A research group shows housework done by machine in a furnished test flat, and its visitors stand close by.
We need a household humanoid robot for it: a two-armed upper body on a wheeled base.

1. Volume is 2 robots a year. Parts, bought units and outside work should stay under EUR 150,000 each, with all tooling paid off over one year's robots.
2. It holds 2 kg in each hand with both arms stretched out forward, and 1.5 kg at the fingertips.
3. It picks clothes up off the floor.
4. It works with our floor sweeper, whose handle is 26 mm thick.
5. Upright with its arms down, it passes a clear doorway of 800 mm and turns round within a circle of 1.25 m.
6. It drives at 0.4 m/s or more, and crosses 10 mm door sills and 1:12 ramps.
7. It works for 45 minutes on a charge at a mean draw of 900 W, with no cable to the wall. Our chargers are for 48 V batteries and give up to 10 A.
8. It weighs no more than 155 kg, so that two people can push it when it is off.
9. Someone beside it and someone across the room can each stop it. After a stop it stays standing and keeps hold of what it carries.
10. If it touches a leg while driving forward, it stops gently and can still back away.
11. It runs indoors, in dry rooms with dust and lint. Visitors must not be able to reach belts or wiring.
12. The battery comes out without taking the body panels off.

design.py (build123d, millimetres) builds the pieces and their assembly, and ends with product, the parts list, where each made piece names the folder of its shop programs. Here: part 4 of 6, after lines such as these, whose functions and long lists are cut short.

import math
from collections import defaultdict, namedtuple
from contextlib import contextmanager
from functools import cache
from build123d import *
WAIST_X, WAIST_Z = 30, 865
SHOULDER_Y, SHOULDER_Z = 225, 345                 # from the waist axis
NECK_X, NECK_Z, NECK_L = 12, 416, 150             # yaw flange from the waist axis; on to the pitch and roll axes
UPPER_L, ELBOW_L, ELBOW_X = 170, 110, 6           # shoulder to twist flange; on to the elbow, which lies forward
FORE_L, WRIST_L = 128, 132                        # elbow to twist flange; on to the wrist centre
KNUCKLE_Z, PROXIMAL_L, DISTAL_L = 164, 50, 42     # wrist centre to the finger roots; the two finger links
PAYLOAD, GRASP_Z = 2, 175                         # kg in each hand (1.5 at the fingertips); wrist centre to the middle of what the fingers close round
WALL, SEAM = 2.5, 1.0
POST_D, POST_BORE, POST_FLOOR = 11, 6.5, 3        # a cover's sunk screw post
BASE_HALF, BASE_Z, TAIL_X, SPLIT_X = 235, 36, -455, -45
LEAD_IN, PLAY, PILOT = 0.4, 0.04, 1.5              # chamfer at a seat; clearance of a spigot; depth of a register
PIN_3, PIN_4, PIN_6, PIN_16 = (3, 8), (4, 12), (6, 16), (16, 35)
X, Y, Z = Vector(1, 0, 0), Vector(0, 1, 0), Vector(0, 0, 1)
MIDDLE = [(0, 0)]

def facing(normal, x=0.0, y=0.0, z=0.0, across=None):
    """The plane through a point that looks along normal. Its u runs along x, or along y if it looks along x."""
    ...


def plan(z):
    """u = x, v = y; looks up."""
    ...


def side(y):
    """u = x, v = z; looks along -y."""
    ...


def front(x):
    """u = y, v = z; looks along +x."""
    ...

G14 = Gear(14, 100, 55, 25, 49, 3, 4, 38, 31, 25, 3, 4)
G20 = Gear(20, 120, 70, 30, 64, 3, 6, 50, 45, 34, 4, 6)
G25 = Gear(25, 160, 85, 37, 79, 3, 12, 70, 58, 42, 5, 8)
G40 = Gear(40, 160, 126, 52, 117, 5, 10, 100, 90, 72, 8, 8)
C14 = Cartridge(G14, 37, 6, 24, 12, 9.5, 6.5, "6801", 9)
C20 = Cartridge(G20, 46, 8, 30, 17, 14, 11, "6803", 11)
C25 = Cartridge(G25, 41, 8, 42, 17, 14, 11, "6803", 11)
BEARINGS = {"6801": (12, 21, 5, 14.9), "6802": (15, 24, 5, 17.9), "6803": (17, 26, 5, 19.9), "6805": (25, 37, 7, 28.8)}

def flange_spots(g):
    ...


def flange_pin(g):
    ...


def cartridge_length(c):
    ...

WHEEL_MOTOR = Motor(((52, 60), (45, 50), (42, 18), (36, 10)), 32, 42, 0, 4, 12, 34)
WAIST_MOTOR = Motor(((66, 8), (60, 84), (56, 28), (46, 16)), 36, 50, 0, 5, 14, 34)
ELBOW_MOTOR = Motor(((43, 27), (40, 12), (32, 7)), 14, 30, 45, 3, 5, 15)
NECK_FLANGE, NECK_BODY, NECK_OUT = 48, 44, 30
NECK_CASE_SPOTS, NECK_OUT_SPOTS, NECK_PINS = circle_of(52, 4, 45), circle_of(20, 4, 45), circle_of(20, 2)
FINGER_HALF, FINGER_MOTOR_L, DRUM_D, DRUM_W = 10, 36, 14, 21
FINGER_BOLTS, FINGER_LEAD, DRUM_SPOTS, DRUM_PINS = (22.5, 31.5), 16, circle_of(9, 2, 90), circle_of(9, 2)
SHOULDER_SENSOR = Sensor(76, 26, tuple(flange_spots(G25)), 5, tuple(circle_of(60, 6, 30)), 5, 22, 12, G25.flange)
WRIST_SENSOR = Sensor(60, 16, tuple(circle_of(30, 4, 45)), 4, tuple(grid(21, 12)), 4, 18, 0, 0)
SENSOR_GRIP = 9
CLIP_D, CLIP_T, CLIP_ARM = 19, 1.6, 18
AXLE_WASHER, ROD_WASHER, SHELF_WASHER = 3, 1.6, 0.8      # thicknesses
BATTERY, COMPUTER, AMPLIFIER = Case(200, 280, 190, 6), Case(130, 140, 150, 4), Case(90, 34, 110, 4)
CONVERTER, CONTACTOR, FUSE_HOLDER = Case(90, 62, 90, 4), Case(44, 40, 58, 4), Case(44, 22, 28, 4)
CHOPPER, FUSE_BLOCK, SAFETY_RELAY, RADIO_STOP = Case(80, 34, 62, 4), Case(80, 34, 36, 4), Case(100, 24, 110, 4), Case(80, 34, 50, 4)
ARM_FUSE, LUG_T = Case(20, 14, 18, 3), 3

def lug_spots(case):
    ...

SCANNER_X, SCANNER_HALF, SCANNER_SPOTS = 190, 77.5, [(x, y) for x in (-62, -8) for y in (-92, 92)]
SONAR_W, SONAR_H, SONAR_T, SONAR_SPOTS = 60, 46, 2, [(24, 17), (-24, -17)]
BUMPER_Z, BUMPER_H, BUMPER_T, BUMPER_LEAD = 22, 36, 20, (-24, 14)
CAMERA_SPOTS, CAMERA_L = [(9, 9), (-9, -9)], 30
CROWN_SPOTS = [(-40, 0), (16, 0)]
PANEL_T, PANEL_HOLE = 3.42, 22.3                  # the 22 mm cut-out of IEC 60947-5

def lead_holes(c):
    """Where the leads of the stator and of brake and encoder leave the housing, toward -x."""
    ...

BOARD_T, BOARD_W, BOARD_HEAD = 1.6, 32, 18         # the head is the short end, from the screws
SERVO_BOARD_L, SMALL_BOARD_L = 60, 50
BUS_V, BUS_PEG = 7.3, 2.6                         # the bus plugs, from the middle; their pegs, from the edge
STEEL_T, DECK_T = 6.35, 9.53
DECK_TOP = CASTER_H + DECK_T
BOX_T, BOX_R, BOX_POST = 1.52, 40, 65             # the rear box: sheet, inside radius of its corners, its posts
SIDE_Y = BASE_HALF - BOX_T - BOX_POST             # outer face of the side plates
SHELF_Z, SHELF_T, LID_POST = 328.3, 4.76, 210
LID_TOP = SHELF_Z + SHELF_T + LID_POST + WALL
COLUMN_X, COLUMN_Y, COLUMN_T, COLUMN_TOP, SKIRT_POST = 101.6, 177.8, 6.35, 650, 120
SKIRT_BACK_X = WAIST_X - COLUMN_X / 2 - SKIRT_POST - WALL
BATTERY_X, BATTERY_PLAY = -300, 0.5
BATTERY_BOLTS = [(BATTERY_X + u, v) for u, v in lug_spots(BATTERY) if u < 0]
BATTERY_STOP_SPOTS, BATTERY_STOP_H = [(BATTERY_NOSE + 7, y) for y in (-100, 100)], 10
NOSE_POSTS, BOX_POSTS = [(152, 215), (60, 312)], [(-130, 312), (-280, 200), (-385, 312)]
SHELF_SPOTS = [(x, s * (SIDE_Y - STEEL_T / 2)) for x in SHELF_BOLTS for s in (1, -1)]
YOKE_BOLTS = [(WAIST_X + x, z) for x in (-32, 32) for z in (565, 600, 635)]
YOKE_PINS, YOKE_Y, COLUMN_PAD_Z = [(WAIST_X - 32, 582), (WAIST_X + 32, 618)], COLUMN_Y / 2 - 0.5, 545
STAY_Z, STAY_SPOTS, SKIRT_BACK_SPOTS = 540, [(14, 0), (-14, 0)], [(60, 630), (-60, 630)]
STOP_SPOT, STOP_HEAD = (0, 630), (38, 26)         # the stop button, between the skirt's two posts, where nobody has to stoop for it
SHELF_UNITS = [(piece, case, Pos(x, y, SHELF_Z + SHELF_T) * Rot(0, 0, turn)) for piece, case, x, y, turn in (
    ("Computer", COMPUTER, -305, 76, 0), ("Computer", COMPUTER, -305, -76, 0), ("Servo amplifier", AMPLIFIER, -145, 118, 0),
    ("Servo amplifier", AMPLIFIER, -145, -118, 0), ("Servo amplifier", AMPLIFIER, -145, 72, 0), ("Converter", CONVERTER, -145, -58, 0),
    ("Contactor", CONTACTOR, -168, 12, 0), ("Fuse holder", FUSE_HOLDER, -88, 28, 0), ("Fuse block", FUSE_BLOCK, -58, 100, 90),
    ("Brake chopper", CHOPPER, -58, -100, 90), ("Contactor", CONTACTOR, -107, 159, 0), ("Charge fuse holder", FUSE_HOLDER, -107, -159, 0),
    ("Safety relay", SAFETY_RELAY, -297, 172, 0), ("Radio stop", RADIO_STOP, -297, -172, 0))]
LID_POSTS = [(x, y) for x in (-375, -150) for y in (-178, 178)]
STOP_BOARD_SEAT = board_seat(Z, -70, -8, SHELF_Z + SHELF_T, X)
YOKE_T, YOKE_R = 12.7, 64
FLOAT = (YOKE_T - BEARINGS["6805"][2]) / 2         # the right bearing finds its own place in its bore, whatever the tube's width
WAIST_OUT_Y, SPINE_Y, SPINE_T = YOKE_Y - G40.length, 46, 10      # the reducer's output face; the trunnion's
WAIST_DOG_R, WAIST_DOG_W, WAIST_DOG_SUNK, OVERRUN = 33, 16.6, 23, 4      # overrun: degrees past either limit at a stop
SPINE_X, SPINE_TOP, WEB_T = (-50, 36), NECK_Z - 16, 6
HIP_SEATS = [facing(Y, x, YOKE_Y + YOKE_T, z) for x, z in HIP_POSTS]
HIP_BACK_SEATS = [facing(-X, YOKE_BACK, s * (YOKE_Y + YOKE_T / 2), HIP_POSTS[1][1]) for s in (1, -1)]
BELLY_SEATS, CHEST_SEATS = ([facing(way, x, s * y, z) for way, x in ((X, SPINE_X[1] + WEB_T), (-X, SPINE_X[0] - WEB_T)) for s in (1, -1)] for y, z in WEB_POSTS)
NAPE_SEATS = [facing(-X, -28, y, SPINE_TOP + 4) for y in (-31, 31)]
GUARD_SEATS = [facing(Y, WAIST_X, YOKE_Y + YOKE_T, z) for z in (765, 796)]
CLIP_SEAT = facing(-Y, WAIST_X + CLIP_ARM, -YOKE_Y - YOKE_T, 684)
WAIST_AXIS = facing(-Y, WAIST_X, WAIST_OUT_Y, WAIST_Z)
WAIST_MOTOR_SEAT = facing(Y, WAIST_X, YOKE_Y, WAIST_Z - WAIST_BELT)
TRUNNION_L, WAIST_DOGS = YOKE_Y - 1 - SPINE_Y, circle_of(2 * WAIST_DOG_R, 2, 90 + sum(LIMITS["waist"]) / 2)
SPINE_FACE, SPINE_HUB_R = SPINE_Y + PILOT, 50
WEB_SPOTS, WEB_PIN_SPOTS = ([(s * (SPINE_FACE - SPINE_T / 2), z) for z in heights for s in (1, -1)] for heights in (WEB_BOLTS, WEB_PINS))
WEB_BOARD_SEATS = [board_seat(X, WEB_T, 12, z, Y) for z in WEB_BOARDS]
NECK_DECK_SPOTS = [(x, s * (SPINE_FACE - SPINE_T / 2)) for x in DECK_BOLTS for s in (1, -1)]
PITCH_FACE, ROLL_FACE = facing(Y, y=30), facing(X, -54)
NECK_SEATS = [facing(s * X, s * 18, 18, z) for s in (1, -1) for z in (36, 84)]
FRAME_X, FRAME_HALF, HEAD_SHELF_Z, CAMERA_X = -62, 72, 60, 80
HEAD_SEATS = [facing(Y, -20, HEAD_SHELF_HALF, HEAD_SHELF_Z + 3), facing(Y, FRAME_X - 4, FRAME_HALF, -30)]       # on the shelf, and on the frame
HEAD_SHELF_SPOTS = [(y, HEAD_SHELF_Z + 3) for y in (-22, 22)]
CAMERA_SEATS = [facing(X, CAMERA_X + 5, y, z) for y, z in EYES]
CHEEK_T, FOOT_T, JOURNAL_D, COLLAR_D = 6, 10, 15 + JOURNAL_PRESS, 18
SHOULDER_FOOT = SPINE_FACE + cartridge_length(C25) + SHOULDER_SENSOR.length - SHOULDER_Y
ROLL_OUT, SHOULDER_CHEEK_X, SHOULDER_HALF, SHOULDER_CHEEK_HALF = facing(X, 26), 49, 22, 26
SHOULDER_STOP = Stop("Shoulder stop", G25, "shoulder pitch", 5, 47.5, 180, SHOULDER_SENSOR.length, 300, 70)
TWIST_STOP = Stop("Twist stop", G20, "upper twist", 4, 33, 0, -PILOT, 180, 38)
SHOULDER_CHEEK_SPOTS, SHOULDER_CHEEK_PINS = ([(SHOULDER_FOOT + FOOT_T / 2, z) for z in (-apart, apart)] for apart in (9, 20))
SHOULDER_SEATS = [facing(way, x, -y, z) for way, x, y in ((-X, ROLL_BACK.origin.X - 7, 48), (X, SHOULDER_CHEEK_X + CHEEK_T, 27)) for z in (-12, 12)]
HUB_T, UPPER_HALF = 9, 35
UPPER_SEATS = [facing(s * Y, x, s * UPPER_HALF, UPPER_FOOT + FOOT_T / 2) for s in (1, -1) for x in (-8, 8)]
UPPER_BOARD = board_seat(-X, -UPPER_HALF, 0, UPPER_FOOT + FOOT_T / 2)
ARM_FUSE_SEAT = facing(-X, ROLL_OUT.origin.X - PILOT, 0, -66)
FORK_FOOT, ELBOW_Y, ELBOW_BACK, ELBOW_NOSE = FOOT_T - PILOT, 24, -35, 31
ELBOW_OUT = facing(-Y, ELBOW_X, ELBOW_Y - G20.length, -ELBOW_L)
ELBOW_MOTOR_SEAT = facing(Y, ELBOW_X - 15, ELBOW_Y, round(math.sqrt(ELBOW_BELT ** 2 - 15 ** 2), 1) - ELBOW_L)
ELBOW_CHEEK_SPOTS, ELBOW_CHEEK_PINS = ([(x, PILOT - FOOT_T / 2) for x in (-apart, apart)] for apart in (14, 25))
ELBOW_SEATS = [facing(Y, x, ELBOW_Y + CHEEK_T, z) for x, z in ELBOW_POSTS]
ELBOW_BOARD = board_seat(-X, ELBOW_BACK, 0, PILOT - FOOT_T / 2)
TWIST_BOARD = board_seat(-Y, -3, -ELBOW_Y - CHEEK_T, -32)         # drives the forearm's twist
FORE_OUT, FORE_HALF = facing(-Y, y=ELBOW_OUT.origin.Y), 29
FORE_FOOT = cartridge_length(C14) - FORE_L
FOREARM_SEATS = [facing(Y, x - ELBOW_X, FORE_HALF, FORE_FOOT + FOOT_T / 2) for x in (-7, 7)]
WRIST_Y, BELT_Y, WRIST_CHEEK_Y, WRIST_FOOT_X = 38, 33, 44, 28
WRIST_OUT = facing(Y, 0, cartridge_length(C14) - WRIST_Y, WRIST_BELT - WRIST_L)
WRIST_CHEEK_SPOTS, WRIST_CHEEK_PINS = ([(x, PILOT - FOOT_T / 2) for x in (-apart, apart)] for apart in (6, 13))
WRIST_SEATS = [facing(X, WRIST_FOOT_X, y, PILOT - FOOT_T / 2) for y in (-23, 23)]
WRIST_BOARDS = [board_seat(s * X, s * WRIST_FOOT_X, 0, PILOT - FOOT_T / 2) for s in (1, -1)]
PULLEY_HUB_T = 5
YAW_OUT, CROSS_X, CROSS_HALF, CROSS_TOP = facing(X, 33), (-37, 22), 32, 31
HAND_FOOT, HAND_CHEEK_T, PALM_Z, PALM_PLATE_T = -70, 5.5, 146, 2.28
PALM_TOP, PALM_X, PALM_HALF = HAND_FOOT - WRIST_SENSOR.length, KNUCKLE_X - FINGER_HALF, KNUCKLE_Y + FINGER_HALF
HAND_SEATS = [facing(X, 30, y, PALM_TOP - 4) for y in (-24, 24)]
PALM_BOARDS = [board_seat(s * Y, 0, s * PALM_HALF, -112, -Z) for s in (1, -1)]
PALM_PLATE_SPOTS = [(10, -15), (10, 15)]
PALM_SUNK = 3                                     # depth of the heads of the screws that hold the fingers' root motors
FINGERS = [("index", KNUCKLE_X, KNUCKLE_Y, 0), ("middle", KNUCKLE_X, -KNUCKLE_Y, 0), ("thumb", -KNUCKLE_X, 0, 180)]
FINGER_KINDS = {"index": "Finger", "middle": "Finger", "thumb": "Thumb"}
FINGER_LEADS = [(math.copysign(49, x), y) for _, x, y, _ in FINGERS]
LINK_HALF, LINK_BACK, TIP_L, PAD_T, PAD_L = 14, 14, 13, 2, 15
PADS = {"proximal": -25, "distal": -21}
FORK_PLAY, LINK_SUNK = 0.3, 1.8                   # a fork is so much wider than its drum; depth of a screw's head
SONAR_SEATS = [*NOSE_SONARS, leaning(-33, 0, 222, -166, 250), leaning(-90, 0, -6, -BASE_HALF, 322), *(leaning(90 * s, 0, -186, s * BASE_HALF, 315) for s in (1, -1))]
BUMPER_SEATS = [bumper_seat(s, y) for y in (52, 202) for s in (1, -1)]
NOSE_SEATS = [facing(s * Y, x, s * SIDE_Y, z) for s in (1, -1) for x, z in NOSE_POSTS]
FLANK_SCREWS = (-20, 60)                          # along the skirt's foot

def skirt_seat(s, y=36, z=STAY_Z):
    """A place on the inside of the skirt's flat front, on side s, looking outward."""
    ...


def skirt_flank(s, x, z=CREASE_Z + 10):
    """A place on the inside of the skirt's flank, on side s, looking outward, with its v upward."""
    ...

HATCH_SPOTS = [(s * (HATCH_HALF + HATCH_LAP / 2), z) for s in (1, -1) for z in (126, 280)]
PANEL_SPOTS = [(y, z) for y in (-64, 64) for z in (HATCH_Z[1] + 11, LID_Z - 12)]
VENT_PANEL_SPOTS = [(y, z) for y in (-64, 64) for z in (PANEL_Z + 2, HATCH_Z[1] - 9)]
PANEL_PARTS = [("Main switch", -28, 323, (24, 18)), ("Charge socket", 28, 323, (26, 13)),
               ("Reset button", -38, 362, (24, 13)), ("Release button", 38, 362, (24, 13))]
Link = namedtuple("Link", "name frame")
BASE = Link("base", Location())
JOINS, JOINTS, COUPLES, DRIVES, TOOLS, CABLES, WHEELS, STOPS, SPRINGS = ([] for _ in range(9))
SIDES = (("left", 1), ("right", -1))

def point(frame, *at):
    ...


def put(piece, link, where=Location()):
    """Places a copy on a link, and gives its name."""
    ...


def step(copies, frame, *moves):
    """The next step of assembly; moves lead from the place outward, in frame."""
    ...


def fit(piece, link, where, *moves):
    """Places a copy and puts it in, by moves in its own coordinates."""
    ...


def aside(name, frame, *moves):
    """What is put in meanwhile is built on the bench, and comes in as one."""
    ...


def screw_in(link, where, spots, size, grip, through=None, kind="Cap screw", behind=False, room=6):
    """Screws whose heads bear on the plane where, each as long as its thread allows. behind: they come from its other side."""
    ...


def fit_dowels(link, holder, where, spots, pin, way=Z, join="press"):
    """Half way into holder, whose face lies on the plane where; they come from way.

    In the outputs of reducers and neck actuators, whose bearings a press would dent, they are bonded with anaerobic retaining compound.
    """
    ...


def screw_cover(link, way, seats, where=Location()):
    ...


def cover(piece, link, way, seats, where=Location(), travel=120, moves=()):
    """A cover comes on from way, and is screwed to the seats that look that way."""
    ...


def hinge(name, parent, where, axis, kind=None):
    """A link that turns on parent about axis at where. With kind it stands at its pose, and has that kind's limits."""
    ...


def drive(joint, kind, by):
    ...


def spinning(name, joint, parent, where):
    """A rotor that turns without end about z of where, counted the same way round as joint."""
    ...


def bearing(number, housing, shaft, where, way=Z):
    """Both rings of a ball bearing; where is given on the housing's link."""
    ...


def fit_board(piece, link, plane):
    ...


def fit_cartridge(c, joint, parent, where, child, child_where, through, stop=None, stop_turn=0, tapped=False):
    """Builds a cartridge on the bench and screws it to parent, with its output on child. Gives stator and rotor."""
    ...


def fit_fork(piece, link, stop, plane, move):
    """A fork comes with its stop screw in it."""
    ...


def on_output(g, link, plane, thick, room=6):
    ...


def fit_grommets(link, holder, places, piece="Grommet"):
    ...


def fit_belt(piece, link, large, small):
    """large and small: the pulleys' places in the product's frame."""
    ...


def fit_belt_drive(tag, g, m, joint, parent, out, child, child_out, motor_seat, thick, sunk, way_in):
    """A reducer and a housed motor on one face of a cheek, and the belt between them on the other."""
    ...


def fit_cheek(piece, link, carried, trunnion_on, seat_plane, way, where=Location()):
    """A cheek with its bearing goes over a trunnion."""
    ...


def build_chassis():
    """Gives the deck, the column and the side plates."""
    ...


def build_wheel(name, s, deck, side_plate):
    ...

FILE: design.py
def build_electrics():
    fit("Laser scanner", BASE, Pos(SCANNER_X, 0, DECK_TOP), Z * 70)
    screw_in(BASE, Pos(SCANNER_X, 0, DECK_TOP + LUG_T), SCANNER_SPOTS, 5, LUG_T, DECK_T)
    fit("Battery stop", BASE, Location(), Z * 30)
    screw_in(BASE, plan(DECK_TOP + BATTERY_STOP_H), BATTERY_STOP_SPOTS, 5, BATTERY_STOP_H, 10)
    shelf, top = fit("Shelf", BASE, Location(), Z * 40), SHELF_Z + SHELF_T
    JOINS.append([fit("Shelf slot liner", BASE, plan(top), Z * 12), shelf, "press"])
    step([put("Shelf washer", BASE, Pos(x, y, top)) for x, y in SHELF_SPOTS], BASE.frame, Z * 10)
    screw_in(BASE, plan(top + SHELF_WASHER), SHELF_SPOTS, 3, SHELF_T + SHELF_WASHER)
    for piece, case, where in SHELF_UNITS:
        fit(piece, BASE, where, Z * 170)
        screw_in(BASE, where * Pos(0, 0, LUG_T), lug_spots(case), case.bolt, LUG_T, 5)
    fit_board("Stop board", BASE, STOP_BOARD_SEAT)
    step([put("Lid post", BASE, Pos(x, y, top)) for x, y in LID_POSTS], BASE.frame, Z * 20)
    for s in (1, -1):
        step([put("Box post", BASE, facing(s * Y, x, s * SIDE_Y, z)) for x, z in BOX_POSTS], BASE.frame, Y * (s * 20))
    step([put("Skirt post", BASE, facing(-X, WAIST_X - COLUMN_X / 2, y, z)) for y, z in SKIRT_BACK_SPOTS], BASE.frame, X * -20)
    fit("Skirt stay", BASE, Location(), X * 30)
    screw_in(BASE, facing(X, WAIST_X + COLUMN_X / 2 + 6, 0, STAY_Z), STAY_SPOTS, 4, 6, 6)


def build_torso(column):
    torso = hinge("waist", BASE, Pos(WAIST_X, 0, WAIST_Z), Y, "waist")
    for s in (1, -1):
        fit_dowels(BASE, column, side(s * YOKE_Y), YOKE_PINS, PIN_6, -s * Z)
    fit("Yoke plate left", BASE, Location(), Y * 40)
    screw_in(BASE, side(YOKE_Y + YOKE_T), YOKE_BOLTS, 6, YOKE_T, 8, behind=True)
    out, stub = facing(-Y, y=WAIST_OUT_Y), facing(-Y, y=-SPINE_Y)
    drive("waist", "waist", fit_belt_drive("Waist", G40, WAIST_MOTOR, "waist", BASE, WAIST_AXIS, torso, out, WAIST_MOTOR_SEAT, YOKE_T, WAIST_MOTOR.bolt, Z * 80))
    cover("Belt guard", BASE, Y, GUARD_SEATS, travel=40)
    left = fit("Spine left", torso, Location(), Y * -40)
    on_output(G40, torso, out, SPINE_T - PILOT)
    with aside("right spine", torso.frame, Y * -80):
        pin = fit("Waist trunnion", torso, stub, Z * 10)
        fit_dowels(torso, pin, stub, flange_pin(G40), PIN_6, -Z)
        fit_dowels(torso, pin, stub.offset(TRUNNION_L - WAIST_DOG_SUNK + PIN_16[1] / 2), WAIST_DOGS, PIN_16)
        right = fit("Spine right", torso, Location(), Y * 30)
        screw_in(torso, stub.offset(PILOT - SPINE_T), flange_spots(G40)[::2], G40.flange_bolt, SPINE_T - PILOT, behind=True)
    for spine, s in ((left, 1), (right, -1)):
        for x, way in zip(SPINE_X, (-Z, Z)):
            fit_dowels(torso, spine, front(x), [(y, z) for y, z in WEB_PIN_SPOTS if s * y > 0], PIN_4, way)
    webs = Pos(SPINE_X[1], 0, 0), Pos(SPINE_X[0], 0, 0) * Rot(0, 0, 180)
    for web, boards in zip(webs, (("Servo board", "Servo board", "Bridge board"), ("Servo board", "Servo board"))):
        fit("Torso web", torso, web, X * 30)
        screw_in(torso, web * front(WEB_T).location, WEB_SPOTS, 4, WEB_T)
        for piece, plane in zip(boards, WEB_BOARD_SEATS):
            fit_board(piece, Link(torso.name, torso.frame * web), plane)
    outer, inner = bearing("6805", BASE, torso, facing(-Y, WAIST_X, -YOKE_Y - FLOAT, WAIST_Z))
    plate = fit("Yoke plate right", BASE, Location(), Y * -60)
    JOINS.extend([[outer, plate, "glue"], [inner, pin, "press"]])                              # the compound sets once the yoke is tight
    screw_in(BASE, side(-YOKE_Y - YOKE_T), YOKE_BOLTS, 6, YOKE_T, 8)
    fit("Cable clip", BASE, CLIP_SEAT, Z * 20)
    screw_in(BASE, CLIP_SEAT.offset(CLIP_T), MIDDLE, 4, CLIP_T)
    deck = fit("Neck deck", torso, Location(), Z * 30)
    JOINS.append([fit("Neck slot liner", torso, plan(SPINE_TOP + 8), Z * 12), deck, "press"])
    screw_in(torso, plan(SPINE_TOP + 4), NECK_DECK_SPOTS, 4, 4)
    return torso


def fit_actuator(joint, case_link, plane, output_link, output_plane):
    step(unit := [put("Neck actuator", case_link, plane), put("Neck actuator output", output_link, output_plane)], case_link.frame * plane.location, Z * 70)
    screw_in(case_link, plane.offset(-4), NECK_CASE_SPOTS, 3, 4)
    drive(joint, joint, unit)
    return unit[1]

def build_head(torso):
    neck = hinge("neck yaw", torso, Pos(NECK_X, 0, NECK_Z), Z, "neck yaw")
    gimbal = hinge("neck pitch", neck, Pos(0, 0, NECK_L), Y, "neck pitch")
    head = hinge("neck roll", gimbal, Location(), X, "neck roll")
    fit_dowels(neck, fit_actuator("neck yaw", torso, facing(Z, NECK_X, 0, NECK_Z), neck, plan(0)), plan(0), NECK_PINS, PIN_3, join="glue")
    fit("Neck bracket", neck, Location(), Z * 30)
    screw_in(neck, plan(8), NECK_OUT_SPOTS, 3, 8)
    pitch = fit_actuator("neck pitch", neck, facing(Y, 0, PITCH_FACE.origin.Y, NECK_L), gimbal, PITCH_FACE)
    cover("Neck cover front", neck, X, NECK_SEATS, travel=60)
    cover("Neck cover back", neck, -X, NECK_SEATS, travel=60)
    with aside("head gimbal", gimbal.frame, Z * 150):
        fit("Head frame", head, Location(), Z * 10)
        fit_dowels(gimbal, fit_actuator("neck roll", head, ROLL_FACE, gimbal, ROLL_FACE), ROLL_FACE, NECK_PINS, PIN_3, join="glue")
        fit("Neck gimbal", gimbal, Location(), X * 30)
        screw_in(gimbal, ROLL_FACE.offset(6), NECK_OUT_SPOTS, 3, 6)
    fit_dowels(gimbal, pitch, PITCH_FACE, NECK_PINS, PIN_3, join="glue")                       # through the gimbal, which slides on from above
    screw_in(gimbal, PITCH_FACE.offset(6), NECK_OUT_SPOTS, 3, 6)
    with aside("cameras", head.frame, X * 160):
        fit("Camera plate", head, Location(), Z * 10)
        for plane in CAMERA_SEATS:
            fit("Face camera", head, plane, Z * 20)
            screw_in(head, plane.offset(-5), CAMERA_SPOTS, 2, 5, behind=True)
        fit("Head shelf", head, Location(), X * -30)
        screw_in(head, front(CAMERA_X + 5), HEAD_SHELF_SPOTS, 3, 5)
        fit("All-round camera", head, Pos(0, 0, HEAD_SHELF_Z + 6), Z * 60)
        screw_in(head, plan(HEAD_SHELF_Z), CROWN_SPOTS, 3, 6, behind=True)
    screw_in(head, front(FRAME_X - 8), HEAD_SHELF_SPOTS, 3, 8, behind=True)
    cover("Head shell left", head, Y, HEAD_SEATS)
    cover("Head shell right", head, -Y, other_side(HEAD_SEATS))
    return neck, gimbal, head


def other_side(seats):
    return [facing(-Y, plane.origin.X, -plane.origin.Y, plane.origin.Z) for plane in seats]


def fit_sonar(plane):
    fit("Sonar", BASE, plane, Z * 30)
    screw_in(BASE, plane.offset(SONAR_T), SONAR_SPOTS, 3, SONAR_T, kind="Tapping screw")


def cover_body(torso):
    for piece, way in (("Belly front", X), ("Belly back", -X)):
        cover(piece, torso, way, BELLY_SEATS, travel=110)
    with aside("nose", BASE.frame, X * 380):
        middle, chin = fit("Nose middle", BASE, Location(), Z * 10), fit("Nose chin", BASE, Location(), Z * -10)
        for name, s in SIDES:
            corner, flank = fit(f"Nose corner {name}", BASE, Location(), Y * (s * 20)), fit(f"Nose side {name}", BASE, Location(), X * -20)
            JOINS.extend([[corner, middle, "glue"], [corner, chin, "glue"], [flank, corner, "glue"]])
    for plane in NOSE_SEATS:
        screw_in(BASE, plane.offset(POST_FLOOR), MIDDLE, 3, POST_FLOOR, 5, room=70)
    fit("Bumper", BASE, Location(), X * 120)
    for plane in BUMPER_SEATS:
        screw_in(BASE, plane.offset(3), MIDDLE, 3, 3, kind="Button screw", room=20)
    with aside("rear box", BASE.frame, Z * 160, X * -450):
        box = fit("Rear box", BASE, Location(), Z * 10)
        JOINS.extend([fit("Clinch nut", BASE, facing(X, TAIL_X + BOX_T, y, z), Z * 10), box, "press"] for y, z in HATCH_SPOTS)
        fit("Rear panel", BASE, Location(), X * 40)
        screw_in(BASE, front(TAIL_X), PANEL_SPOTS, 3, BOX_T, 4.5, "Button screw", behind=True)
        for piece, y, z, _ in PANEL_PARTS:
            fit(piece, BASE, facing(-X, TAIL_X + BOX_T, y, z), Z * 50)
            fit("Panel nut", BASE, facing(X, TAIL_X + BOX_T + PANEL_T, y, z), Z * 50)
    for s in (1, -1):
        screw_in(BASE, side(s * BASE_HALF), BOX_POSTS, 4, BOX_T, 7, "Button screw", behind=s > 0)
    for plane in SONAR_SEATS:
        fit_sonar(plane)
    fit("Battery", BASE, Pos(BATTERY_X, 0, DECK_TOP), X * -300)                                 # through the hatch, between its rails, and under its stop
    screw_in(BASE, plan(DECK_TOP + LUG_T), BATTERY_BOLTS, BATTERY.bolt, LUG_T, DECK_T)
    with aside("hatch", BASE.frame, X * -40):
        fit("Hatch", BASE, Location(), X * -10)
        fit("Vent panel", BASE, Location(), X * 20)
        screw_in(BASE, front(TAIL_X - BOX_T), VENT_PANEL_SPOTS, 3, BOX_T, 4.5, "Button screw", behind=True)
    screw_in(BASE, front(TAIL_X - BOX_T), HATCH_SPOTS, 3, 2 * BOX_T, 3, "Button screw", behind=True)
    fit("Skirt front", BASE, Location(), X * 260)
    for s in (1, -1):
        for plane in (skirt_seat(s), *(skirt_flank(s, x) for x in FLANK_SCREWS)):
            screw_in(BASE, plane.offset(WALL), MIDDLE, 3, WALL, kind="Tapping screw")
    fit("Lid", BASE, Location(), Z * 40, X * -400)
    with aside("skirt back", BASE.frame, X * -80):
        fit("Skirt back", BASE, Location(), X * -10)
        fit("Stop plate", BASE, Location(), X * -20)
        fit("Stop button", BASE, facing(-X, SKIRT_BACK_X - PANEL_T, *STOP_SPOT), Z * 50)
        fit("Panel nut", BASE, facing(X, SKIRT_BACK_X + WALL, *STOP_SPOT), Z * 50)
    screw_in(BASE, plan(LID_TOP), LID_POSTS, 4, WALL, 6, "Button screw")
    screw_in(BASE, front(SKIRT_BACK_X - PANEL_T), SKIRT_BACK_SPOTS, 4, PANEL_T + WALL, 6.5, behind=True)
    cover("Hip cover left", BASE, Y, HIP_SEATS, travel=170)
    cover("Hip cover right", BASE, -Y, other_side(HIP_SEATS), travel=170)
    screw_cover(BASE, -X, HIP_BACK_SEATS)


def cover_chest(half, torso, way, *moves):
    with aside(f"chest {half}", torso.frame, *moves):
        middle = fit(f"Chest {half}", torso, Location(), Z * 10)
        JOINS.extend([fit(f"Chest {half} {name} wing", torso, Location(), Y * (s * 20)), middle, "glue"] for name, s in SIDES)
    screw_cover(torso, way, CHEST_SEATS + NAPE_SEATS)


def fit_sensor(piece, sensor, link, plane):
    fit(piece, link, plane, Z * 40)
    screw_in(link, plane.offset(SENSOR_GRIP), sensor.inner, sensor.inner_bolt, SENSOR_GRIP)


def build_shoulder(name, s, torso):
    """The shoulder's parts serve both sides, turned over."""
    joint = f"{name} shoulder pitch"
    pitched = hinge(joint, torso, Pos(0, s * SHOULDER_Y, SHOULDER_Z), -Y, "shoulder pitch")
    shoulder = Link(pitched.name, pitched.frame * Rot(90 - 90 * s, 0, 0))
    out = facing(Y, y=SHOULDER_FOOT - SHOULDER_SENSOR.length)
    where = facing(s * Y, 0, s * (SPINE_FACE + cartridge_length(C25)), SHOULDER_Z)
    drive(joint, "shoulder pitch", fit_cartridge(C25, joint, torso, where, shoulder, out, SPINE_T, SHOULDER_STOP, (s - 1) * SHOULDER_STOP.middle))
    fit_sensor("Shoulder force sensor", SHOULDER_SENSOR, shoulder, out)
    fork = fit_fork("Shoulder fork", shoulder, SHOULDER_STOP, side(SHOULDER_FOOT), Y * 40)
    screw_in(shoulder, out.offset(SHOULDER_SENSOR.length + FOOT_T), SHOULDER_SENSOR.outer, SHOULDER_SENSOR.outer_bolt, FOOT_T)
    fit_dowels(shoulder, fork, front(SHOULDER_CHEEK_X), SHOULDER_CHEEK_PINS, PIN_4)
    return pitched, shoulder


Arm = namedtuple("Arm", "pitched shoulder upper elbow fore wrist cross hand fingers")


def build_arm(name, s, pitched, shoulder):
    def link(kind, parent, where, axis):
        return hinge(f"{name} {kind}", parent, where, axis, kind)

    def cartridge(kind, c, parent, where, child, child_where, through, stop=None):
        drive(f"{name} {kind}", kind, fit_cartridge(c, f"{name} {kind}", parent, where, child, child_where, through, stop))

    upper = link("shoulder roll", pitched, Location(), s * X)
    elbow = link("upper twist", upper, Pos(0, 0, -UPPER_L), s * Z)
    fore = link("elbow", elbow, Pos(ELBOW_X, 0, -ELBOW_L), -Y)
    wrist = link("forearm twist", fore, Pos(-ELBOW_X, 0, -FORE_L), s * Z)
    cross = link("wrist pitch", wrist, Pos(0, 0, -WRIST_L), -Y)
    hand = link("wrist yaw", cross, Location(), s * X)
    down = facing(-Z)

    cartridge("shoulder roll", C25, shoulder, ROLL_OUT, upper, ROLL_OUT, 7)
    bracket = fit("Upper arm bracket", upper, Location(), X * 40)
    on_output(G25, upper, ROLL_OUT, HUB_T)
    fit("Arm fuse", upper, ARM_FUSE_SEAT, Z * 60)
    screw_in(upper, ARM_FUSE_SEAT.offset(LUG_T), lug_spots(ARM_FUSE), ARM_FUSE.bolt, LUG_T, 5)
    fit_cheek("Shoulder cheek", shoulder, upper, bracket, facing(-X, SHOULDER_CHEEK_X), X)
    screw_in(shoulder, front(SHOULDER_CHEEK_X + CHEEK_T), SHOULDER_CHEEK_SPOTS, 4, CHEEK_T)
    cartridge("upper twist", C20, upper, facing(-Z, z=-UPPER_L), elbow, down, FOOT_T, TWIST_STOP)
    fit_board("Servo board", upper, UPPER_BOARD)

    fork = fit_fork("Elbow fork", elbow, TWIST_STOP, plan(PILOT), Z * -40)
    on_output(G20, elbow, down, FORK_FOOT)
    fit_grommets(elbow, fork, [down.offset(FORK_FOOT)], "Cable bush")
    drive(f"{name} elbow", "elbow", fit_belt_drive("Elbow", G20, ELBOW_MOTOR, f"{name} elbow", elbow, ELBOW_OUT, fore, FORE_OUT, ELBOW_MOTOR_SEAT, CHEEK_T, 3, Z * 60))
    with aside(f"{name} forearm", fore.frame, Y * -70):                                        # its covers reach between the cheeks; the cartridge comes out of their open end
        bracket = fit("Forearm bracket", fore, Location(), Z * 10)
        fit_grommets(fore, bracket, [Pos(-ELBOW_X, 0, FORE_FOOT + FOOT_T)], "Cable bush")
        cartridge("forearm twist", C14, fore, facing(-Z, -ELBOW_X, 0, -FORE_L), wrist, down, FOOT_T)
        for piece, way, seats in (("left", Y, FOREARM_SEATS), ("right", -Y, other_side(FOREARM_SEATS))):
            cover(f"Forearm cover {piece}", fore, way, seats, travel=60)
    on_output(G20, fore, FORE_OUT, HUB_T)
    fit_dowels(elbow, fork, side(-ELBOW_Y), ELBOW_CHEEK_PINS, PIN_4)
    fit_cheek("Elbow cheek", elbow, fore, bracket, facing(Y, ELBOW_X, -ELBOW_Y, -ELBOW_L), -Y)
    screw_in(elbow, side(-ELBOW_Y - CHEEK_T), ELBOW_CHEEK_SPOTS, 4, CHEEK_T)
    for plane in (ELBOW_BOARD, TWIST_BOARD):
        fit_board("Servo board", elbow, plane)
    cover(f"Upper arm inner {name}", upper, -s * Y, UPPER_SEATS, moves=[Vector(0, -s * 20, -17), Vector(0, -s * 36, -20)])
    cover(f"Upper arm outer {name}", upper, s * Y, UPPER_SEATS, travel=90)
    cover("Shoulder cover front", shoulder, X, SHOULDER_SEATS, travel=60)
    cover("Shoulder cover back", shoulder, -X, SHOULDER_SEATS, travel=110)
    for piece, way, seats in (("left", Y, ELBOW_SEATS), ("right", -Y, other_side(ELBOW_SEATS))):
        cover(f"Elbow cover {piece}", elbow, way, seats, travel=60)

    fork = fit("Wrist fork", wrist, Location(), Z * -40)
    on_output(G14, wrist, down, FORK_FOOT)
    JOINS.append([fit("Wrist slot liner", wrist, down.offset(FORK_FOOT), Z * 12), fork, "press"])
    hub = spinning(f"{name} wrist hub", f"{name} wrist pitch", wrist, WRIST_OUT)
    drive(f"{name} wrist pitch", "wrist pitch", fit_cartridge(C14, f"{name} wrist hub", wrist, WRIST_OUT, hub, Location(), 7, tapped=True))
    stub = fit("Pulley hub", hub, Location(), Z * 40)
    on_output(G14, hub, plan(0), PULLEY_HUB_T, room=50)
    outer, inner = bearing("6802", wrist, cross, facing(Y, 0, -WRIST_Y - BEARINGS["6802"][2], -WRIST_L))
    block = fit("Wrist cross", cross, Location(), Y * 90)
    lift, rim = Pos(0, 0, BELT_Y - WRIST_OUT.origin.Y), facing(Y, y=BELT_Y).location
    pulleys = [fit("Wrist pulley", hub, lift, Z * 30), fit("Wrist pulley", cross, rim, Z * 30)]
    belt = fit_belt("Wrist belt", wrist, hub.frame * lift, cross.frame * rim)
    JOINS.extend([[outer, fork, "press"], [inner, block, "press"], [pulleys[0], stub, "glue"], [pulleys[1], block, "glue"]])
    COUPLES.append({"follows": f"{name} wrist hub", "drive": f"{name} wrist pitch", "between": pulleys, "belt": belt})
    fit_dowels(wrist, fork, side(WRIST_CHEEK_Y), WRIST_CHEEK_PINS, PIN_4, -Z)
    fit_cheek("Wrist cheek", wrist, cross, block, facing(-Y, 0, WRIST_CHEEK_Y, -WRIST_L), Y)
    screw_in(wrist, facing(Y, y=WRIST_CHEEK_Y + CHEEK_T - 3), [(u, -v) for u, v in WRIST_CHEEK_SPOTS], 3, CHEEK_T - 3, room=30)
    for plane in WRIST_BOARDS:
        fit_board("Servo board", wrist, plane)
    cartridge("wrist yaw", C14, cross, YAW_OUT, hand, YAW_OUT, 8)
    for where in (Location(), Rot(0, 0, 180)):
        cover("Wrist cover", wrist, X, WRIST_SEATS, where, 60)
    fingers = build_hand(name, hand)
    for where in (Location(), Rot(0, 0, 180)):
        cover("Hand cover", hand, X, HAND_SEATS, where, 80)
    return Arm(pitched, shoulder, upper, elbow, fore, wrist, cross, hand, fingers)


def build_hand(name, hand):
    fit("Hand bracket", hand, Location(), X * 70)
    on_output(G14, hand, YAW_OUT, HAND_CHEEK_T - 2)
    fit_sensor("Wrist force sensor", WRIST_SENSOR, hand, facing(-Z, z=HAND_FOOT))
    palm = fit("Palm", hand, Location(), Z * -30)
    screw_in(hand, facing(-Z, z=PALM_TOP - 8), WRIST_SENSOR.outer, WRIST_SENSOR.outer_bolt, 8, 2 * WRIST_SENSOR.outer_bolt)
    for plane in PALM_BOARDS:
        fit_board("Bridge board", hand, plane)
    TOOLS.append({"on": palm, "at": point(hand.frame, 0, 0, -GRASP_Z), "payload_kg": PAYLOAD})
    plate = fit("Palm plate", hand, Location(), Z * -40)
    fit_grommets(hand, plate, [facing(-Z, x, y, -PALM_Z - PALM_PLATE_T) for x, y in FINGER_LEADS])
    screw_in(hand, facing(-Z, z=-PALM_Z - PALM_PLATE_T), PALM_PLATE_SPOTS, 3, PALM_PLATE_T, kind="Button screw")
    return [build_finger(f"{name} {finger}", FINGER_KINDS[finger], hand, Pos(x, y, -KNUCKLE_Z) * Rot(0, 0, turn)) for finger, x, y, turn in FINGERS]


def build_finger(name, kind, hand, where):
    """It is built on the bench, where a press reaches its dowels, and its root motor then goes up through the palm plate."""
    proximal = hinge(f"{name} root", hand, where, Y, "root")
    distal = hinge(f"{name} tip", proximal, Pos(0, 0, -PROXIMAL_L), Y, "tip")
    with aside(name, hand.frame, Z * -60):
        step(root := [put(f"{kind} motor", hand, where), put(f"{kind} motor output", proximal)], hand.frame, Z * 10)
        links = [fit("Proximal finger link", proximal, Location(), Z * -40)]
        pin_link(proximal, links[0])
        step(tip := [put(f"{kind} motor", proximal, Pos(0, 0, -PROXIMAL_L) * Rot(0, 0, 180)), put(f"{kind} motor output", distal)], proximal.frame, X * -40)
        screw_in(proximal, front(LINK_BACK), [(0, z - PROXIMAL_L) for z in FINGER_BOLTS], 3, LINK_BACK - FINGER_HALF, kind="Button screw")
        links.append(fit("Distal finger link", distal, Location(), Z * -30))
        pin_link(distal, links[1])
        JOINS.append([fit("Finger tip", distal, facing(-Z, -2.5, 0, TIP_L - DISTAL_L), Z * 10), links[1], "glue"])
        for on, link, z in zip((proximal, distal), links, PADS.values()):
            JOINS.append([fit("Finger pad", on, facing(-X, -FINGER_HALF, 0, z, Z), Z * 5), link, "glue"])
    grip = 2 * PALM_X - PALM_SUNK
    screw_in(hand, where * front(-FINGER_HALF - grip).location, [(0, z) for z in FINGER_BOLTS], 3, grip, behind=True)
    drive(f"{name} root", f"{kind} root", root)
    drive(f"{name} tip", f"{kind} tip", tip)
    return proximal


def pin_link(link, fork):
    """The dowels are pressed in flush with the cheeks."""
    middle = LINK_HALF - PIN_3[1] / 2
    fit_dowels(link, fork, side(-middle), DRUM_PINS, PIN_3)
    fit_dowels(link, fork, facing(Y, y=middle), MIDDLE, PIN_3)
    screw_in(link, side(LINK_SUNK - LINK_HALF), DRUM_SPOTS, 2, LINK_HALF - LINK_SUNK - DRUM_W / 2, 7)


def build():
    deck, column, plates = build_chassis()
    carriers = [build_wheel(name, s, deck, plates[s]) for name, s in SIDES]
    build_electrics()
    torso = build_torso(column)
    cover_body(torso)
    head = build_head(torso)
    arms = {name: build_arm(name, s, *build_shoulder(name, s, torso)) for name, s in SIDES}
    cover_chest("front", torso, X, X * 20, Vector(90, -20, 0))
    cover_chest("back", torso, -X, X * -110)
    take_sweeper(arms["left"].hand)
    harness(carriers, torso, head, arms)
    return torso, head, arms


# ================================================================ cables
def top_sockets(case, **spots):
    return {name: ((u, v, case.height), Z) for name, (u, v) in spots.items()}


def housing_sockets(c):
    """The stator's lead, and that of brake and encoder, which leave through the housing's wall."""
    return {name: ((3 - c.gear.spigot / 2, 0, plane.origin.Z), -X) for name, plane in zip(("motor", "encoder"), lead_holes(c))}


def rear_socket(m):
    """On the side of a housed motor's brake."""
    return (-m.steps[-2][0] / 2, 0, -sum(length for _, length in m.steps[:-1]) + m.steps[-2][1] / 2), -X


def plugs(length, head, tail):
    """Each plug's y at the board's two ends. The bus plugs are the tall ones."""
    return {name: ((x, y, BOARD_T + (3.7 if name in ("in", "out") else 1.5)), way)
            for x, way, end in ((BOARD_HEAD, X, head), (BOARD_HEAD - length, -X, tail)) for name, y in end.items()}


def panel_sockets(**spots):
    return {name: ((u, 0, -34), -Z) for name, u in spots.items()}


# Where cables meet the pieces: place and outward way, in the piece's own coordinates.
SOCKETS = {
    "Servo board": plugs(SERVO_BOARD_L, {"in": BUS_V, "out": -BUS_V}, {"motor": 5.9, "encoder": -9.5}),
    "Bridge board": plugs(SMALL_BOARD_L, {"motor 1": 9.6, "motor 2": 0, "motor 3": -9.6}, {"in": BUS_V, "out": -BUS_V}),
    "Stop board": plugs(SMALL_BOARD_L, {"computer": 6, "bumper": -6}, {"supply": 11.5, "relay": 3, "amplifiers": -8.5}),
    **{f"Motor housing {c.gear.size}": housing_sockets(c) for c in (C14, C20, C25)}, "Motor housing 14 tapped": housing_sockets(C14),
    "Wheel motor": {"lead": rear_socket(WHEEL_MOTOR)}, "Waist motor": {"lead": rear_socket(WAIST_MOTOR)},
    "Elbow motor": {"motor": ((0, 20, -33), Y), "encoder": ((0, 16, -42.5), Y)},
    "Neck actuator": {"lead": ((0, NECK_BODY / 2 - 1.5, -46), Y), "rear": ((0, 0, -56), -Z)},
    **{f"{kind} motor": {"end": ((4, 0, FINGER_MOTOR_L), Z), "back": ((-FINGER_HALF, 0, FINGER_LEAD), -X)} for kind in ("Finger", "Thumb")},
    "Shoulder force sensor": {"lead": ((0, 4.6, SHOULDER_SENSOR.length / 2), -Z)}, "Wrist force sensor": {"lead": ((WRIST_SENSOR.d / 2, 0, 8), X)},
    "Battery": {"power": ((-BATTERY.length / 2, 85, 130), -X), "charge": ((-BATTERY.length / 2, -85, 130), -X)},
    "Fuse holder": top_sockets(FUSE_HOLDER, battery=(0, 0), drives=(-15, 0), logic=(15, 0)),
    "Charge fuse holder": top_sockets(FUSE_HOLDER, socket=(12, 0), battery=(-12, 0)),
    "Arm fuse": top_sockets(ARM_FUSE, supply=(-6, 0), out=(2, -3)),
    "Contactor": top_sockets(CONTACTOR, supply=(-14, 10), out=(14, 10), coil=(-15, -12), mirror=(0, -12), release=(15, -12)),
    "Fuse block": top_sockets(FUSE_BLOCK, supply=(20, -9), a=(33, 9), b=(-11, 9), c=(11, 9), d=(-4, -9), e=(-18, -9), f=(-32, -9), g=(-32, 9), release=(33, -9), can=(8, -9)),
    "Brake chopper": top_sockets(CHOPPER, supply=(30, 0)),
    "Converter": top_sockets(CONVERTER, supply=(-34, 18), a=(-34, -18), b=(-20, -18), c=(34, 18), d=(34, 0), e=(-20, 18), f=(-34, 0), g=(20, 18), h=(20, -18)),
    "Safety relay": top_sockets(SAFETY_RELAY, stop=(-42, 0), reset=(-30, 0), radio=(-18, 0), supply=(-4, 0), brake=(5, 0), board=(14, 0), first=(28, 0), second=(42, 0)),
    "Radio stop": top_sockets(RADIO_STOP, lead=(-30, 0)),
    "Servo amplifier": top_sockets(AMPLIFIER, supply=(-8, 0), brake=(10, 0), motor=(32, 0), can=(-34, 0), next=(-22, 0)),
    "Computer": top_sockets(COMPUTER, supply=(50, -50), link=(-40, 0), a=(50, -30), b=(50, -10), c=(50, 10), d=(50, 30), e=(50, 50)),
    "Laser scanner": {"supply": ((-SCANNER_HALF, 50, 120), -X), "data": ((-SCANNER_HALF, 50, 135), -X)}, "Sonar": {"in": ((0, 2, 0), -Z), "out": ((0, -2, 0), -Z)},
    "Bumper": {"lead": (point(BUMPER_SEATS[0].location, *BUMPER_LEAD, 0), -BUMPER_SEATS[0].z_dir)},
    **{piece: panel_sockets(lead=0) for piece in ("Stop button", "Reset button", "Charge socket")},
    **{piece: panel_sockets(supply=4.5, out=-4.5) for piece in ("Main switch", "Release button")},
    "All-round camera": {"bus": ((-30, -18, 20), -Y), **{f"eye {k}": ((30, y, z), X) for k, (y, z) in enumerate(((10, 28), (-10, 28), (10, 12), (-10, 12)))}},
    "Face camera": {"lead": ((0, 0, 0), -Z)}}

# Each run: its diameter, its two ends (link, piece, socket, which of them), and the points on its way, link by link.
BODY_RUNS = [                                     # base, torso and head
    (3, ("torso", "Servo board", "motor"), ("torso", "Motor housing 25", "motor"),
     {"torso": [(43, -50, 204), (15, -50, 246), (-53, 37, 319), (-53, 62, 338), (-46, 72, 344)]}),
    (2.5, ("torso", "Servo board", "encoder"), ("torso", "Motor housing 25", "encoder"),
     {"torso": [(51, -40, 185), (56, -32, 195), (55, -1, 200), (56, 30, 228), (43, 49, 246), (-1, 51, 294), (-24, 51, 305), (-36, 51, 318), (-49, 52, 330),
      (-46, 53, 343)]}),
    (4.5, ("torso", "Servo board", "out"), ("torso", "Servo board", "in", 1), {"torso": [(44, 55, 203)]}),
    (3, ("torso", "Servo board", "motor", 2), ("torso", "Motor housing 25", "motor", 1),
     {"torso": [(-69, 44, 204.5), (-78.5, 30, 221), (-74.5, -44.5, 306), (-48, -70.5, 341.5), (-42, -73, 345)]}),
    (2.5, ("torso", "Servo board", "encoder", 2), ("torso", "Motor housing 25", "encoder", 1),
     {"torso": [(-65, 41, 186), (-69, 33, 200), (-66, -35, 299), (-51, -51, 340)]}),
    (4.5, ("torso", "Servo board", "out", 2), ("torso", "Servo board", "in", 3), {"torso": [(-61, -52, 206)]}),
    (5, ("base", "Fuse block", "d"), ("torso", "Servo board", "in"),
     {"base": [(-40, 38, 460), (-28, -102, 598), (31, -115, 656), (38, -120, 837)], "torso": [(5, -99, 3), (4, -49, 4), (-1, -12, 25), (12, 63, 140),
      (49, 63, 172)]}),
    (5, ("base", "Fuse block", "e"), ("torso", "Servo board", "in", 2),
     {"base": [(-62, 60, 438), (-60, -56, 568), (-20, -107, 624), (25, -110, 678), (24, -118, 832)], "torso": [(2, -100, -6), (-2, -46, -6), (-9, -25, 1),
      (-17, -16, 26), (-14, -34, 92), (-41, -65, 123), (-69, -58, 171)]}),
    (4, ("base", "Fuse block", "g"), ("torso", "Bridge board", "in"),
     {"base": [(-53, 51, 431), (-48, -36, 516), (-16, -103, 580), (16, -110, 622), (30, -109, 680), (46, -117, 825)], "torso": [(6, -99, -2), (5, -48, -4),
      (6, -32, 5), (11, -14, 44), (14, -49, 130), (57, -68, 229), (59, -51, 262)]}),
    (4, ("base", "Computer", "e", 1), ("head", "All-round camera", "bus"),
     {"base": [(-208, -49, 523), (-102, -57, 536), (-48, -99, 621), (-1, -122, 652), (21, -116, 674), (24, -115, 691), (9, -125, 822)], "torso": [(-6, -99, -1),
      (-1, -54, -1), (-14, -24, 12), (-30, -23, 68), (-28, -17, 251), (-24.5, -13, 309), (-19, -9, 367.5), (-15.5, -9.5, 421)], "neck": [(-26.5, -7.5, 69.5),
      (-27, -12, 127), (-19, -14.5, 169), (-16.5, -31, 189.5)], "head": [(-22, -56.5, 50.5), (-30.5, -61, 68.5), (-32.5, -47.5, 83)]}),
    (3, ("torso", "Bridge board", "motor 1"), ("torso", "Neck actuator", "rear"), {"torso": [(48, 45, 294), (39, 27, 321)]}),
    (3, ("torso", "Bridge board", "motor 2"), ("neck", "Neck actuator", "lead"),
     {"torso": [(49.5, 43.5, 274.5), (51.5, 45, 294), (40, 34, 322.5), (4.5, 21, 363.5), (-14, 10.5, 393.5), (-11, 5.5, 423), (13, 4.5, 452)],
      "neck": [(16, -4.5, 64.5), (9, -13, 96.5)]}),
    (3, ("torso", "Bridge board", "motor 3"), ("head", "Neck actuator", "lead"),
     {"torso": [(52, 44.5, 263), (61.5, 44.5, 280.5), (60.5, 30, 299), (42.5, 19, 317.5), (10.5, 22, 343.5), (-9.5, 15, 370.5), (-16, -1.5, 408)],
      "neck": [(-27.5, 0.5, 42.5), (-26, -5, 104), (-21.5, -9, 156.5), (-16.5, -0.5, 183)], "head": [(-18.5, 18, 51.5), (-38.5, 38, 65.5), (-63.5, 39, 72.5),
      (-85.5, 26.5, 67.5), (-97.5, 8.5, 49)]}),
    (3, ("head", "All-round camera", "eye 0"), ("head", "Face camera", "lead"), {"head": [(57, 25, 94)]}),
    (3, ("head", "All-round camera", "eye 1"), ("head", "Face camera", "lead", 1), {"head": [(57, -25, 94)]}),
    (3, ("head", "All-round camera", "eye 2"), ("head", "Face camera", "lead", 2), {"head": [(56, 36, 64)]}),
    (3, ("head", "All-round camera", "eye 3"), ("head", "Face camera", "lead", 3), {"head": [(58, -36, 65)]}),
    (9, ("base", "Battery", "power"), ("base", "Fuse holder", "battery"),
     {"base": [(-420, 85, 243), (-431, 85, 260), (-430, 85, 280), (-417, 84, 296), (-399, 82, 302), (-253, 62, 307), (-210, 45, 337), (-198, 36, 415),
      (-131, 29, 438)]}),
    (9, ("base", "Fuse holder", "drives"), ("base", "Contactor", "supply"), {"base": [(-118, 26, 412), (-158, 23, 425)]}),
    (9, ("base", "Contactor", "out"), ("base", "Contactor", "supply", 1), {"base": [(-148, 67, 470), (-140, 102, 485), (-123, 158, 462)]}),
    (9, ("base", "Contactor", "out", 1), ("base", "Fuse block", "supply"), {"base": [(-84, 160, 416), (-66, 139, 422), (-52, 123, 404)]}),
    (5, ("base", "Fuse holder", "logic"), ("base", "Main switch", "supply"), {"base": [(-129, -1, 424), (-204, -22, 407), (-215, -25, 327), (-264, -25, 311)]}),
    (5, ("base", "Main switch", "out"), ("base", "Converter", "supply"),
     {"base": [(-226.5, -45, 321), (-212.5, -44, 425), (-206.5, -43, 436), (-194.5, -41.5, 440), (-183.5, -40, 434.5)]}),
    (5, ("base", "Charge socket", "lead"), ("base", "Charge fuse holder", "socket"),
     {"base": [(-357, -25, 313), (-252, -109, 313), (-216, -125, 330), (-189, -148, 388)]}),
    (5, ("base", "Charge fuse holder", "battery"), ("base", "Battery", "charge"),
     {"base": [(-194, -136, 378), (-216, -110, 326), (-267, -89, 306), (-389, -86, 304), (-413, -85, 282), (-420, -85, 252)]}),
    (5, ("base", "Fuse block", "a"), ("base", "Servo amplifier", "supply"), {"base": [(-113, 141, 447), (-135, 128, 465)]}),
    (5, ("base", "Fuse block", "b"), ("base", "Servo amplifier", "supply", 1), {"base": [(-95, -6, 458)]}),
    (5, ("base", "Fuse block", "c"), ("base", "Servo amplifier", "supply", 2), {"base": [(-97, 100, 442), (-129, 85, 467)]}),
    (7, ("base", "Servo amplifier", "motor"), ("left carrier", "Wheel motor", "lead"),
     {"base": [(-97, 123, 468), (-68, 133, 463), (-13, 138, 407), (-24, 126, 337), (-52, 123, 310)], "left carrier": [(-174, 74, 223)]}),
    (7, ("base", "Servo amplifier", "motor", 1), ("right carrier", "Wheel motor", "lead"),
     {"base": [(-86, -124, 473), (-50, -132, 451), (-11, -141, 407), (-37, -127, 316)], "right carrier": [(-150, -92, 240), (-178, -55, 196)]}),
    (7, ("base", "Servo amplifier", "motor", 2), ("base", "Waist motor", "lead"), {"base": [(-67, 27, 593)]}),
    (4, ("base", "Fuse block", "f"), ("base", "Brake chopper", "supply"), {"base": [(-54, -14, 385), (-55, -45, 405), (-57, -56, 409), (-58, -66, 405)]}),
    (4, ("base", "Converter", "a"), ("base", "Computer", "supply"), {"base": [(-226, 1, 502)]}),
    (4, ("base", "Converter", "b"), ("base", "Computer", "supply", 1), {"base": [(-215, -105, 484), (-238, -117, 501)]}),
    (3, ("base", "Converter", "c"), ("base", "Stop board", "supply"), {"base": [(-114, -33, 434), (-120, -21, 432), (-122, -12, 420)]}),
    (4, ("base", "Converter", "d"), ("base", "Laser scanner", "supply"), {"base": [(-75, 11, 438), (-17, 89, 367), (20, 93, 328), (76, 90, 269)]}),
    (3, ("base", "Converter", "e"), ("base", "Safety relay", "supply"),
     {"base": [(-174, -33, 436), (-186, -17, 430), (-231, 29, 429), (-235, 140, 429), (-260, 157, 433), (-276, 158, 446), (-291, 165, 456)]}),
    (3, ("base", "Converter", "f"), ("base", "Release button", "supply"),
     {"base": [(-181.5, -58, 430), (-188, -58, 434), (-195.5, -58, 432.5), (-200.5, -58, 426), (-201, -58, 416.5), (-193.5, -58, 390.5), (-220, -68, 327),
      (-258.5, -62.5, 317), (-319, -6.5, 324.5), (-358.5, 3.5, 324), (-381.5, 20.5, 323), (-395, 27.5, 324.5), (-401.5, 31, 327), (-406, 33, 333),
      (-407, 35.5, 340.5), (-408, 41, 354.5)]}),
    (3, ("base", "Release button", "out"), ("base", "Contactor", "mirror"),
     {"base": [(-407, 31, 353), (-403, 27, 327), (-381, 15, 325), (-355, -3, 323), (-252, -9, 318), (-221, -5, 326), (-189, -10, 363), (-187, -15, 382),
      (-184, -16, 398), (-174, -6, 403)]}),
    (3, ("base", "Contactor", "release"), ("base", "Contactor", "mirror", 1),
     {"base": [(-144, 8, 404), (-130, 23, 396), (-99, 55, 393), (-95, 112, 390), (-96, 129, 400), (-103, 141, 402)]}),
    (3, ("base", "Contactor", "release", 1), ("base", "Fuse block", "release"), {"base": [(-82, 142, 404), (-67, 138, 395)]}),
    (4, ("base", "Stop button", "lead"), ("base", "Safety relay", "stop"),
     {"base": [(-91.5, 6, 624), (-83, 21, 609), (-80, 62, 567), (-88, 90, 530), (-130, 112, 515), (-295, 168, 520), (-327, 176, 507), (-340, 178, 475)]}),
    (3, ("base", "Reset button", "lead"), ("base", "Safety relay", "reset"),
     {"base": [(-391, -10, 391), (-372, 39, 404), (-375, 136, 429), (-352, 160, 449), (-337, 168, 456)]}),
    (3, ("base", "Radio stop", "lead"), ("base", "Safety relay", "radio"), {"base": [(-327, -159, 438), (-327, -143, 488), (-325, 146, 486)]}),
    (3, ("base", "Safety relay", "first"), ("base", "Contactor", "coil"), {"base": [(-261, 163, 456), (-247, 153, 446), (-235, 140, 434), (-200, 55, 407)]}),
    (3, ("base", "Safety relay", "second"), ("base", "Contactor", "coil", 1), {"base": [(-247, 172, 455), (-233, 172, 451), (-216, 173, 425), (-131, 149, 403)]}),
    (3, ("base", "Safety relay", "brake"), ("base", "Servo amplifier", "brake", 2), {"base": [(-268, 161, 476.5), (-209, 131, 477.5), (-151, 93.5, 468.5)]}),
    (3, ("base", "Converter", "g"), ("base", "Servo amplifier", "brake"), {"base": [(-126, -17, 457), (-127.5, 37.5, 464), (-133, 105, 461)]}),
    (3, ("base", "Converter", "h"), ("base", "Servo amplifier", "brake", 1), {"base": [(-128.5, -90, 464.5)]}),
    (3, ("base", "Safety relay", "board"), ("base", "Stop board", "relay"),
     {"base": [(-276, 164, 455), (-265, 154, 447), (-254, 151, 429), (-240, 148, 418), (-200, 109, 381), (-191, 52, 369), (-145, 32, 352)]}),
    (3, ("base", "Bumper", "lead"), ("base", "Stop board", "bumper"), {"base": [(250, 24, 46), (180, 35, 46), (145, 90, 52), (140, 124, 85), (140, 124, 110), (110, 112, 170), (-14, 90, 322)]}),
    (3, ("base", "Computer", "a"), ("base", "Stop board", "computer"), {"base": [(-206, 38, 490), (-117, 31, 442), (-40, 15, 365)]}),
    (3, ("base", "Computer", "e"), ("base", "Fuse block", "can"),
     {"base": [(-248, 126, 494), (-235, 126, 491), (-210, 124, 460), (-158, 139, 443), (-101, 137, 392), (-79, 121, 379), (-58, 112, 381)]}),

    (3, ("base", "Stop board", "amplifiers"), ("base", "Servo amplifier", "can"),
     {"base": [(-140, 27, 379), (-160, 48, 406), (-159, 52, 445), (-168, 86, 446), (-176, 105, 457)]}),
    (3, ("base", "Servo amplifier", "next"), ("base", "Servo amplifier", "can", 2), {"base": [(-173, 95, 458)]}),
    (3, ("base", "Servo amplifier", "next", 2), ("base", "Servo amplifier", "can", 1), {"base": [(-178, -19, 455)]}),
    (4, ("base", "Computer", "link"), ("base", "Computer", "link", 1), {"base": [(-345, 0, 506)]}),
    (4, ("base", "Computer", "c", 1), ("base", "Laser scanner", "data"), {"base": [(-165, -25, 491), (-57, 58, 410), (-13, 91, 380), (73, 92, 284)]}),
    (3, ("base", "Computer", "c"), ("base", "Sonar", "in", 5), {"base": [(-245, 98, 497), (-230, 113, 482), (-190, 200, 355)]}),
    (3, ("base", "Sonar", "out", 5), ("base", "Sonar", "in", 2), {"base": [(-97, 211, 323)]}),
    (3, ("base", "Sonar", "out", 2), ("base", "Sonar", "in", 1), {"base": [(101, 181, 290), (161, 170, 275)]}),
    (3, ("base", "Sonar", "out", 1), ("base", "Sonar", "in"), {"base": [(231, 78, 273), (246, 12, 272)]}),
    (3, ("base", "Sonar", "out"), ("base", "Sonar", "in", 3), {"base": [(257, -3, 271), (254, -22, 262), (249, -75, 260)]}),
    (3, ("base", "Sonar", "out", 3), ("base", "Sonar", "in", 4), {"base": [(166, -172, 263), (96, -185, 278)]}),
    (3, ("base", "Sonar", "out", 4), ("base", "Sonar", "in", 6), {"base": [(-95, -209, 320)]}),
]
ARM_RUNS = [                                      # within one link, the same in both arms
    (2.5, ("upper", "Servo board", "motor"), ("upper", "Motor housing 20", "motor"), {"upper": [(-39.5, 10.5, -139), (-36.5, 19.5, -139), (-25, 35.5, -128)]}),
    (2.5, ("upper", "Servo board", "encoder"), ("upper", "Motor housing 20", "encoder"),
     {"upper": [(-41, -6, -138), (-43, 2, -139.5), (-44.5, 8.5, -134), (-43, 18, -113.5), (-36.5, 29.5, -107.5), (-21, 33.5, -105)]}),
    (4.5, ("upper", "Servo board", "out"), ("upper", "Arm fuse", "supply"), {"upper": [(-35.5, -4.5, -56), (-19.5, -3.5, -53)]}),
    (3, ("wrist", "Servo board", "motor", 1), ("wrist", "Motor housing 14 tapped", "motor"),
     {"wrist": [(-33.5, 4, -51.5), (-34.5, -1.5, -56), (-33.5, -7.5, -58), (-30, -12.5, -57.5), (-24.5, -14.5, -56)]}),
    (2.5, ("wrist", "Servo board", "encoder", 1), ("wrist", "Motor housing 14 tapped", "encoder"), {"wrist": [(-37, -13, -55), (-39, -24, -58), (-31, -32, -58)]}),
    (3, ("elbow", "Servo board", "motor"), ("elbow", "Elbow motor", "motor"), {"elbow": [(-35, 4, -69.5), (-22.5, -3.5, -77.5), (-13.5, -7.5, -76.5)]}),
    (2.5, ("elbow", "Servo board", "encoder"), ("elbow", "Elbow motor", "encoder"), {"elbow": [(-27, -12, -70), (-16, -16, -74)]}),
    (3.5, ("elbow", "Servo board", "out"), ("elbow", "Servo board", "in", 1), {"elbow": [(-35, -16.5, 29), (-23, -29, 21.5)]}),
    (3.5, ("wrist", "Servo board", "out", 1), ("wrist", "Servo board", "in"), {"wrist": [(-2, -32, 31)]}),
    (3.5, ("hand", "Bridge board", "out", 1), ("hand", "Bridge board", "in"), {"hand": [(-21, -12.5, -53), (-13, 32, -55.5)]}),
    (2.5, ("hand", "Bridge board", "out"), ("hand", "Wrist force sensor", "lead"),
     {"hand": [(12, 42, -70.5), (24.5, 33, -69), (38.5, 15.5, -74), (38.5, 5, -76.5)]}),
    (2, ("hand", "Bridge board", "motor 3"), ("hand", "Finger motor", "end"), {"hand": [(17, 49, -139), (27, 50, -131), (28, 40, -119)]}),
    (2, ("hand", "Bridge board", "motor 3", 1), ("hand", "Finger motor", "end", 1), {"hand": [(-1, -47, -139), (11, -49, -133), (20, -45, -122), (26, -35, -119)]}),
    (2, ("hand", "Bridge board", "motor 1"), ("hand", "Thumb motor", "end"), {"hand": [(-19, 38, -140), (-28, 27, -129), (-28, 12, -118)]}),
]
LEFT_RUNS = [                                     # through the joints of the left arm
    (4.5, ("torso", "Servo board", "out", 1), ("upper", "Servo board", "in"),
     {"torso": [(51.5, 48, 222.5), (49, 62.5, 234.5), (37, 68, 249.5), (20, 62, 262.5), (5, 43.5, 275.5), (0.5, 26, 293), (0, 20.5, 314), (0, 26.5, 331.5),
      (-0.5, 43, 342), (-0.5, 77, 343), (-1, 124.5, 342), (2, 160, 342.5)], "shoulder": [(7.5, -42, -11.5), (19.5, -23, -34.5), (21.5, -2, -55.5)],
      "upper": [(22, 22, -60), (19.5, 35.5, -54.5), (10.5, 41, -44.5), (-5, 39, -35.5), (-24, 38.5, -36.5), (-38, 27.5, -45), (-42.5, 13, -55)]}),
    (3, ("torso", "Servo board", "motor", 1), ("shoulder", "Motor housing 25", "motor"),
     {"torso": [(52, -47, 256), (43, -13, 310), (7, 33, 341), (3, 73, 345)], "shoulder": [(4, -79, 1), (-7, -59, 1), (-24, -49, 0)]}),
    (2.5, ("torso", "Servo board", "encoder", 1), ("shoulder", "Motor housing 25", "encoder"),
     {"torso": [(49, -41, 227), (53, -32, 241), (57, -6, 270), (48, 5, 293), (9, 18, 338), (-2, 38, 346)], "shoulder": [(-2, -69, 4), (-42, -48, 0), (-46, -44, 0),
      (-47, -38, 0)]}),
    (2.5, ("shoulder", "Shoulder force sensor", "lead"), ("torso", "Bridge board", "out"),
     {"shoulder": [(1, -106, -3), (0.5, -118, 1)], "torso": [(1, 50, 347.5), (3, 34, 341), (28, 12, 305), (43, -2, 299.5), (50.5, -20.5, 282), (55, -31, 275),
      (55, -34, 266), (51.5, -29.5, 259)]}),
    (4, ("upper", "Arm fuse", "out"), ("elbow", "Servo board", "in"),
     {"upper": [(-3.5, 1.5, -67), (-7.5, 1, -77), (-4, 0, -90.5)], "elbow": [(-1, -1.5, 57), (-2, -2.5, 16), (1, -2.5, -4.5), (9, 0, -19), (20, 6.5, -27),
      (28, 15, -27.5), (33.5, 26, -21.5), (31.5, 34, -12.5), (23, 41, 0.5), (8.5, 42.5, 13), (-8, 38.5, 22), (-26, 28, 28), (-35.5, 16.5, 28), (-40.5, 10, 23.5)]}),
    (3.5, ("elbow", "Servo board", "out", 1), ("wrist", "Servo board", "in", 1),
     {"elbow": [(22, -32, 18), (39, -9, -9), (28, -3, -48)], "fore": [(21, -20, -11), (2, -17, -31)], "wrist": [(1, 0, 65), (-2, 2, -11), (-24, 35, -16),
      (-30, 37, 18), (-35, 21, 30)]}),
    (3, ("elbow", "Servo board", "motor", 1), ("fore", "Motor housing 14", "motor"),
     {"elbow": [(1, -37.5, -108.5)], "fore": [(-4, -29, -22), (-13.5, -5.5, -37.5), (-34.5, 7, -49), (-48, 6.5, -67.5), (-42, 1.5, -85.5)]}),
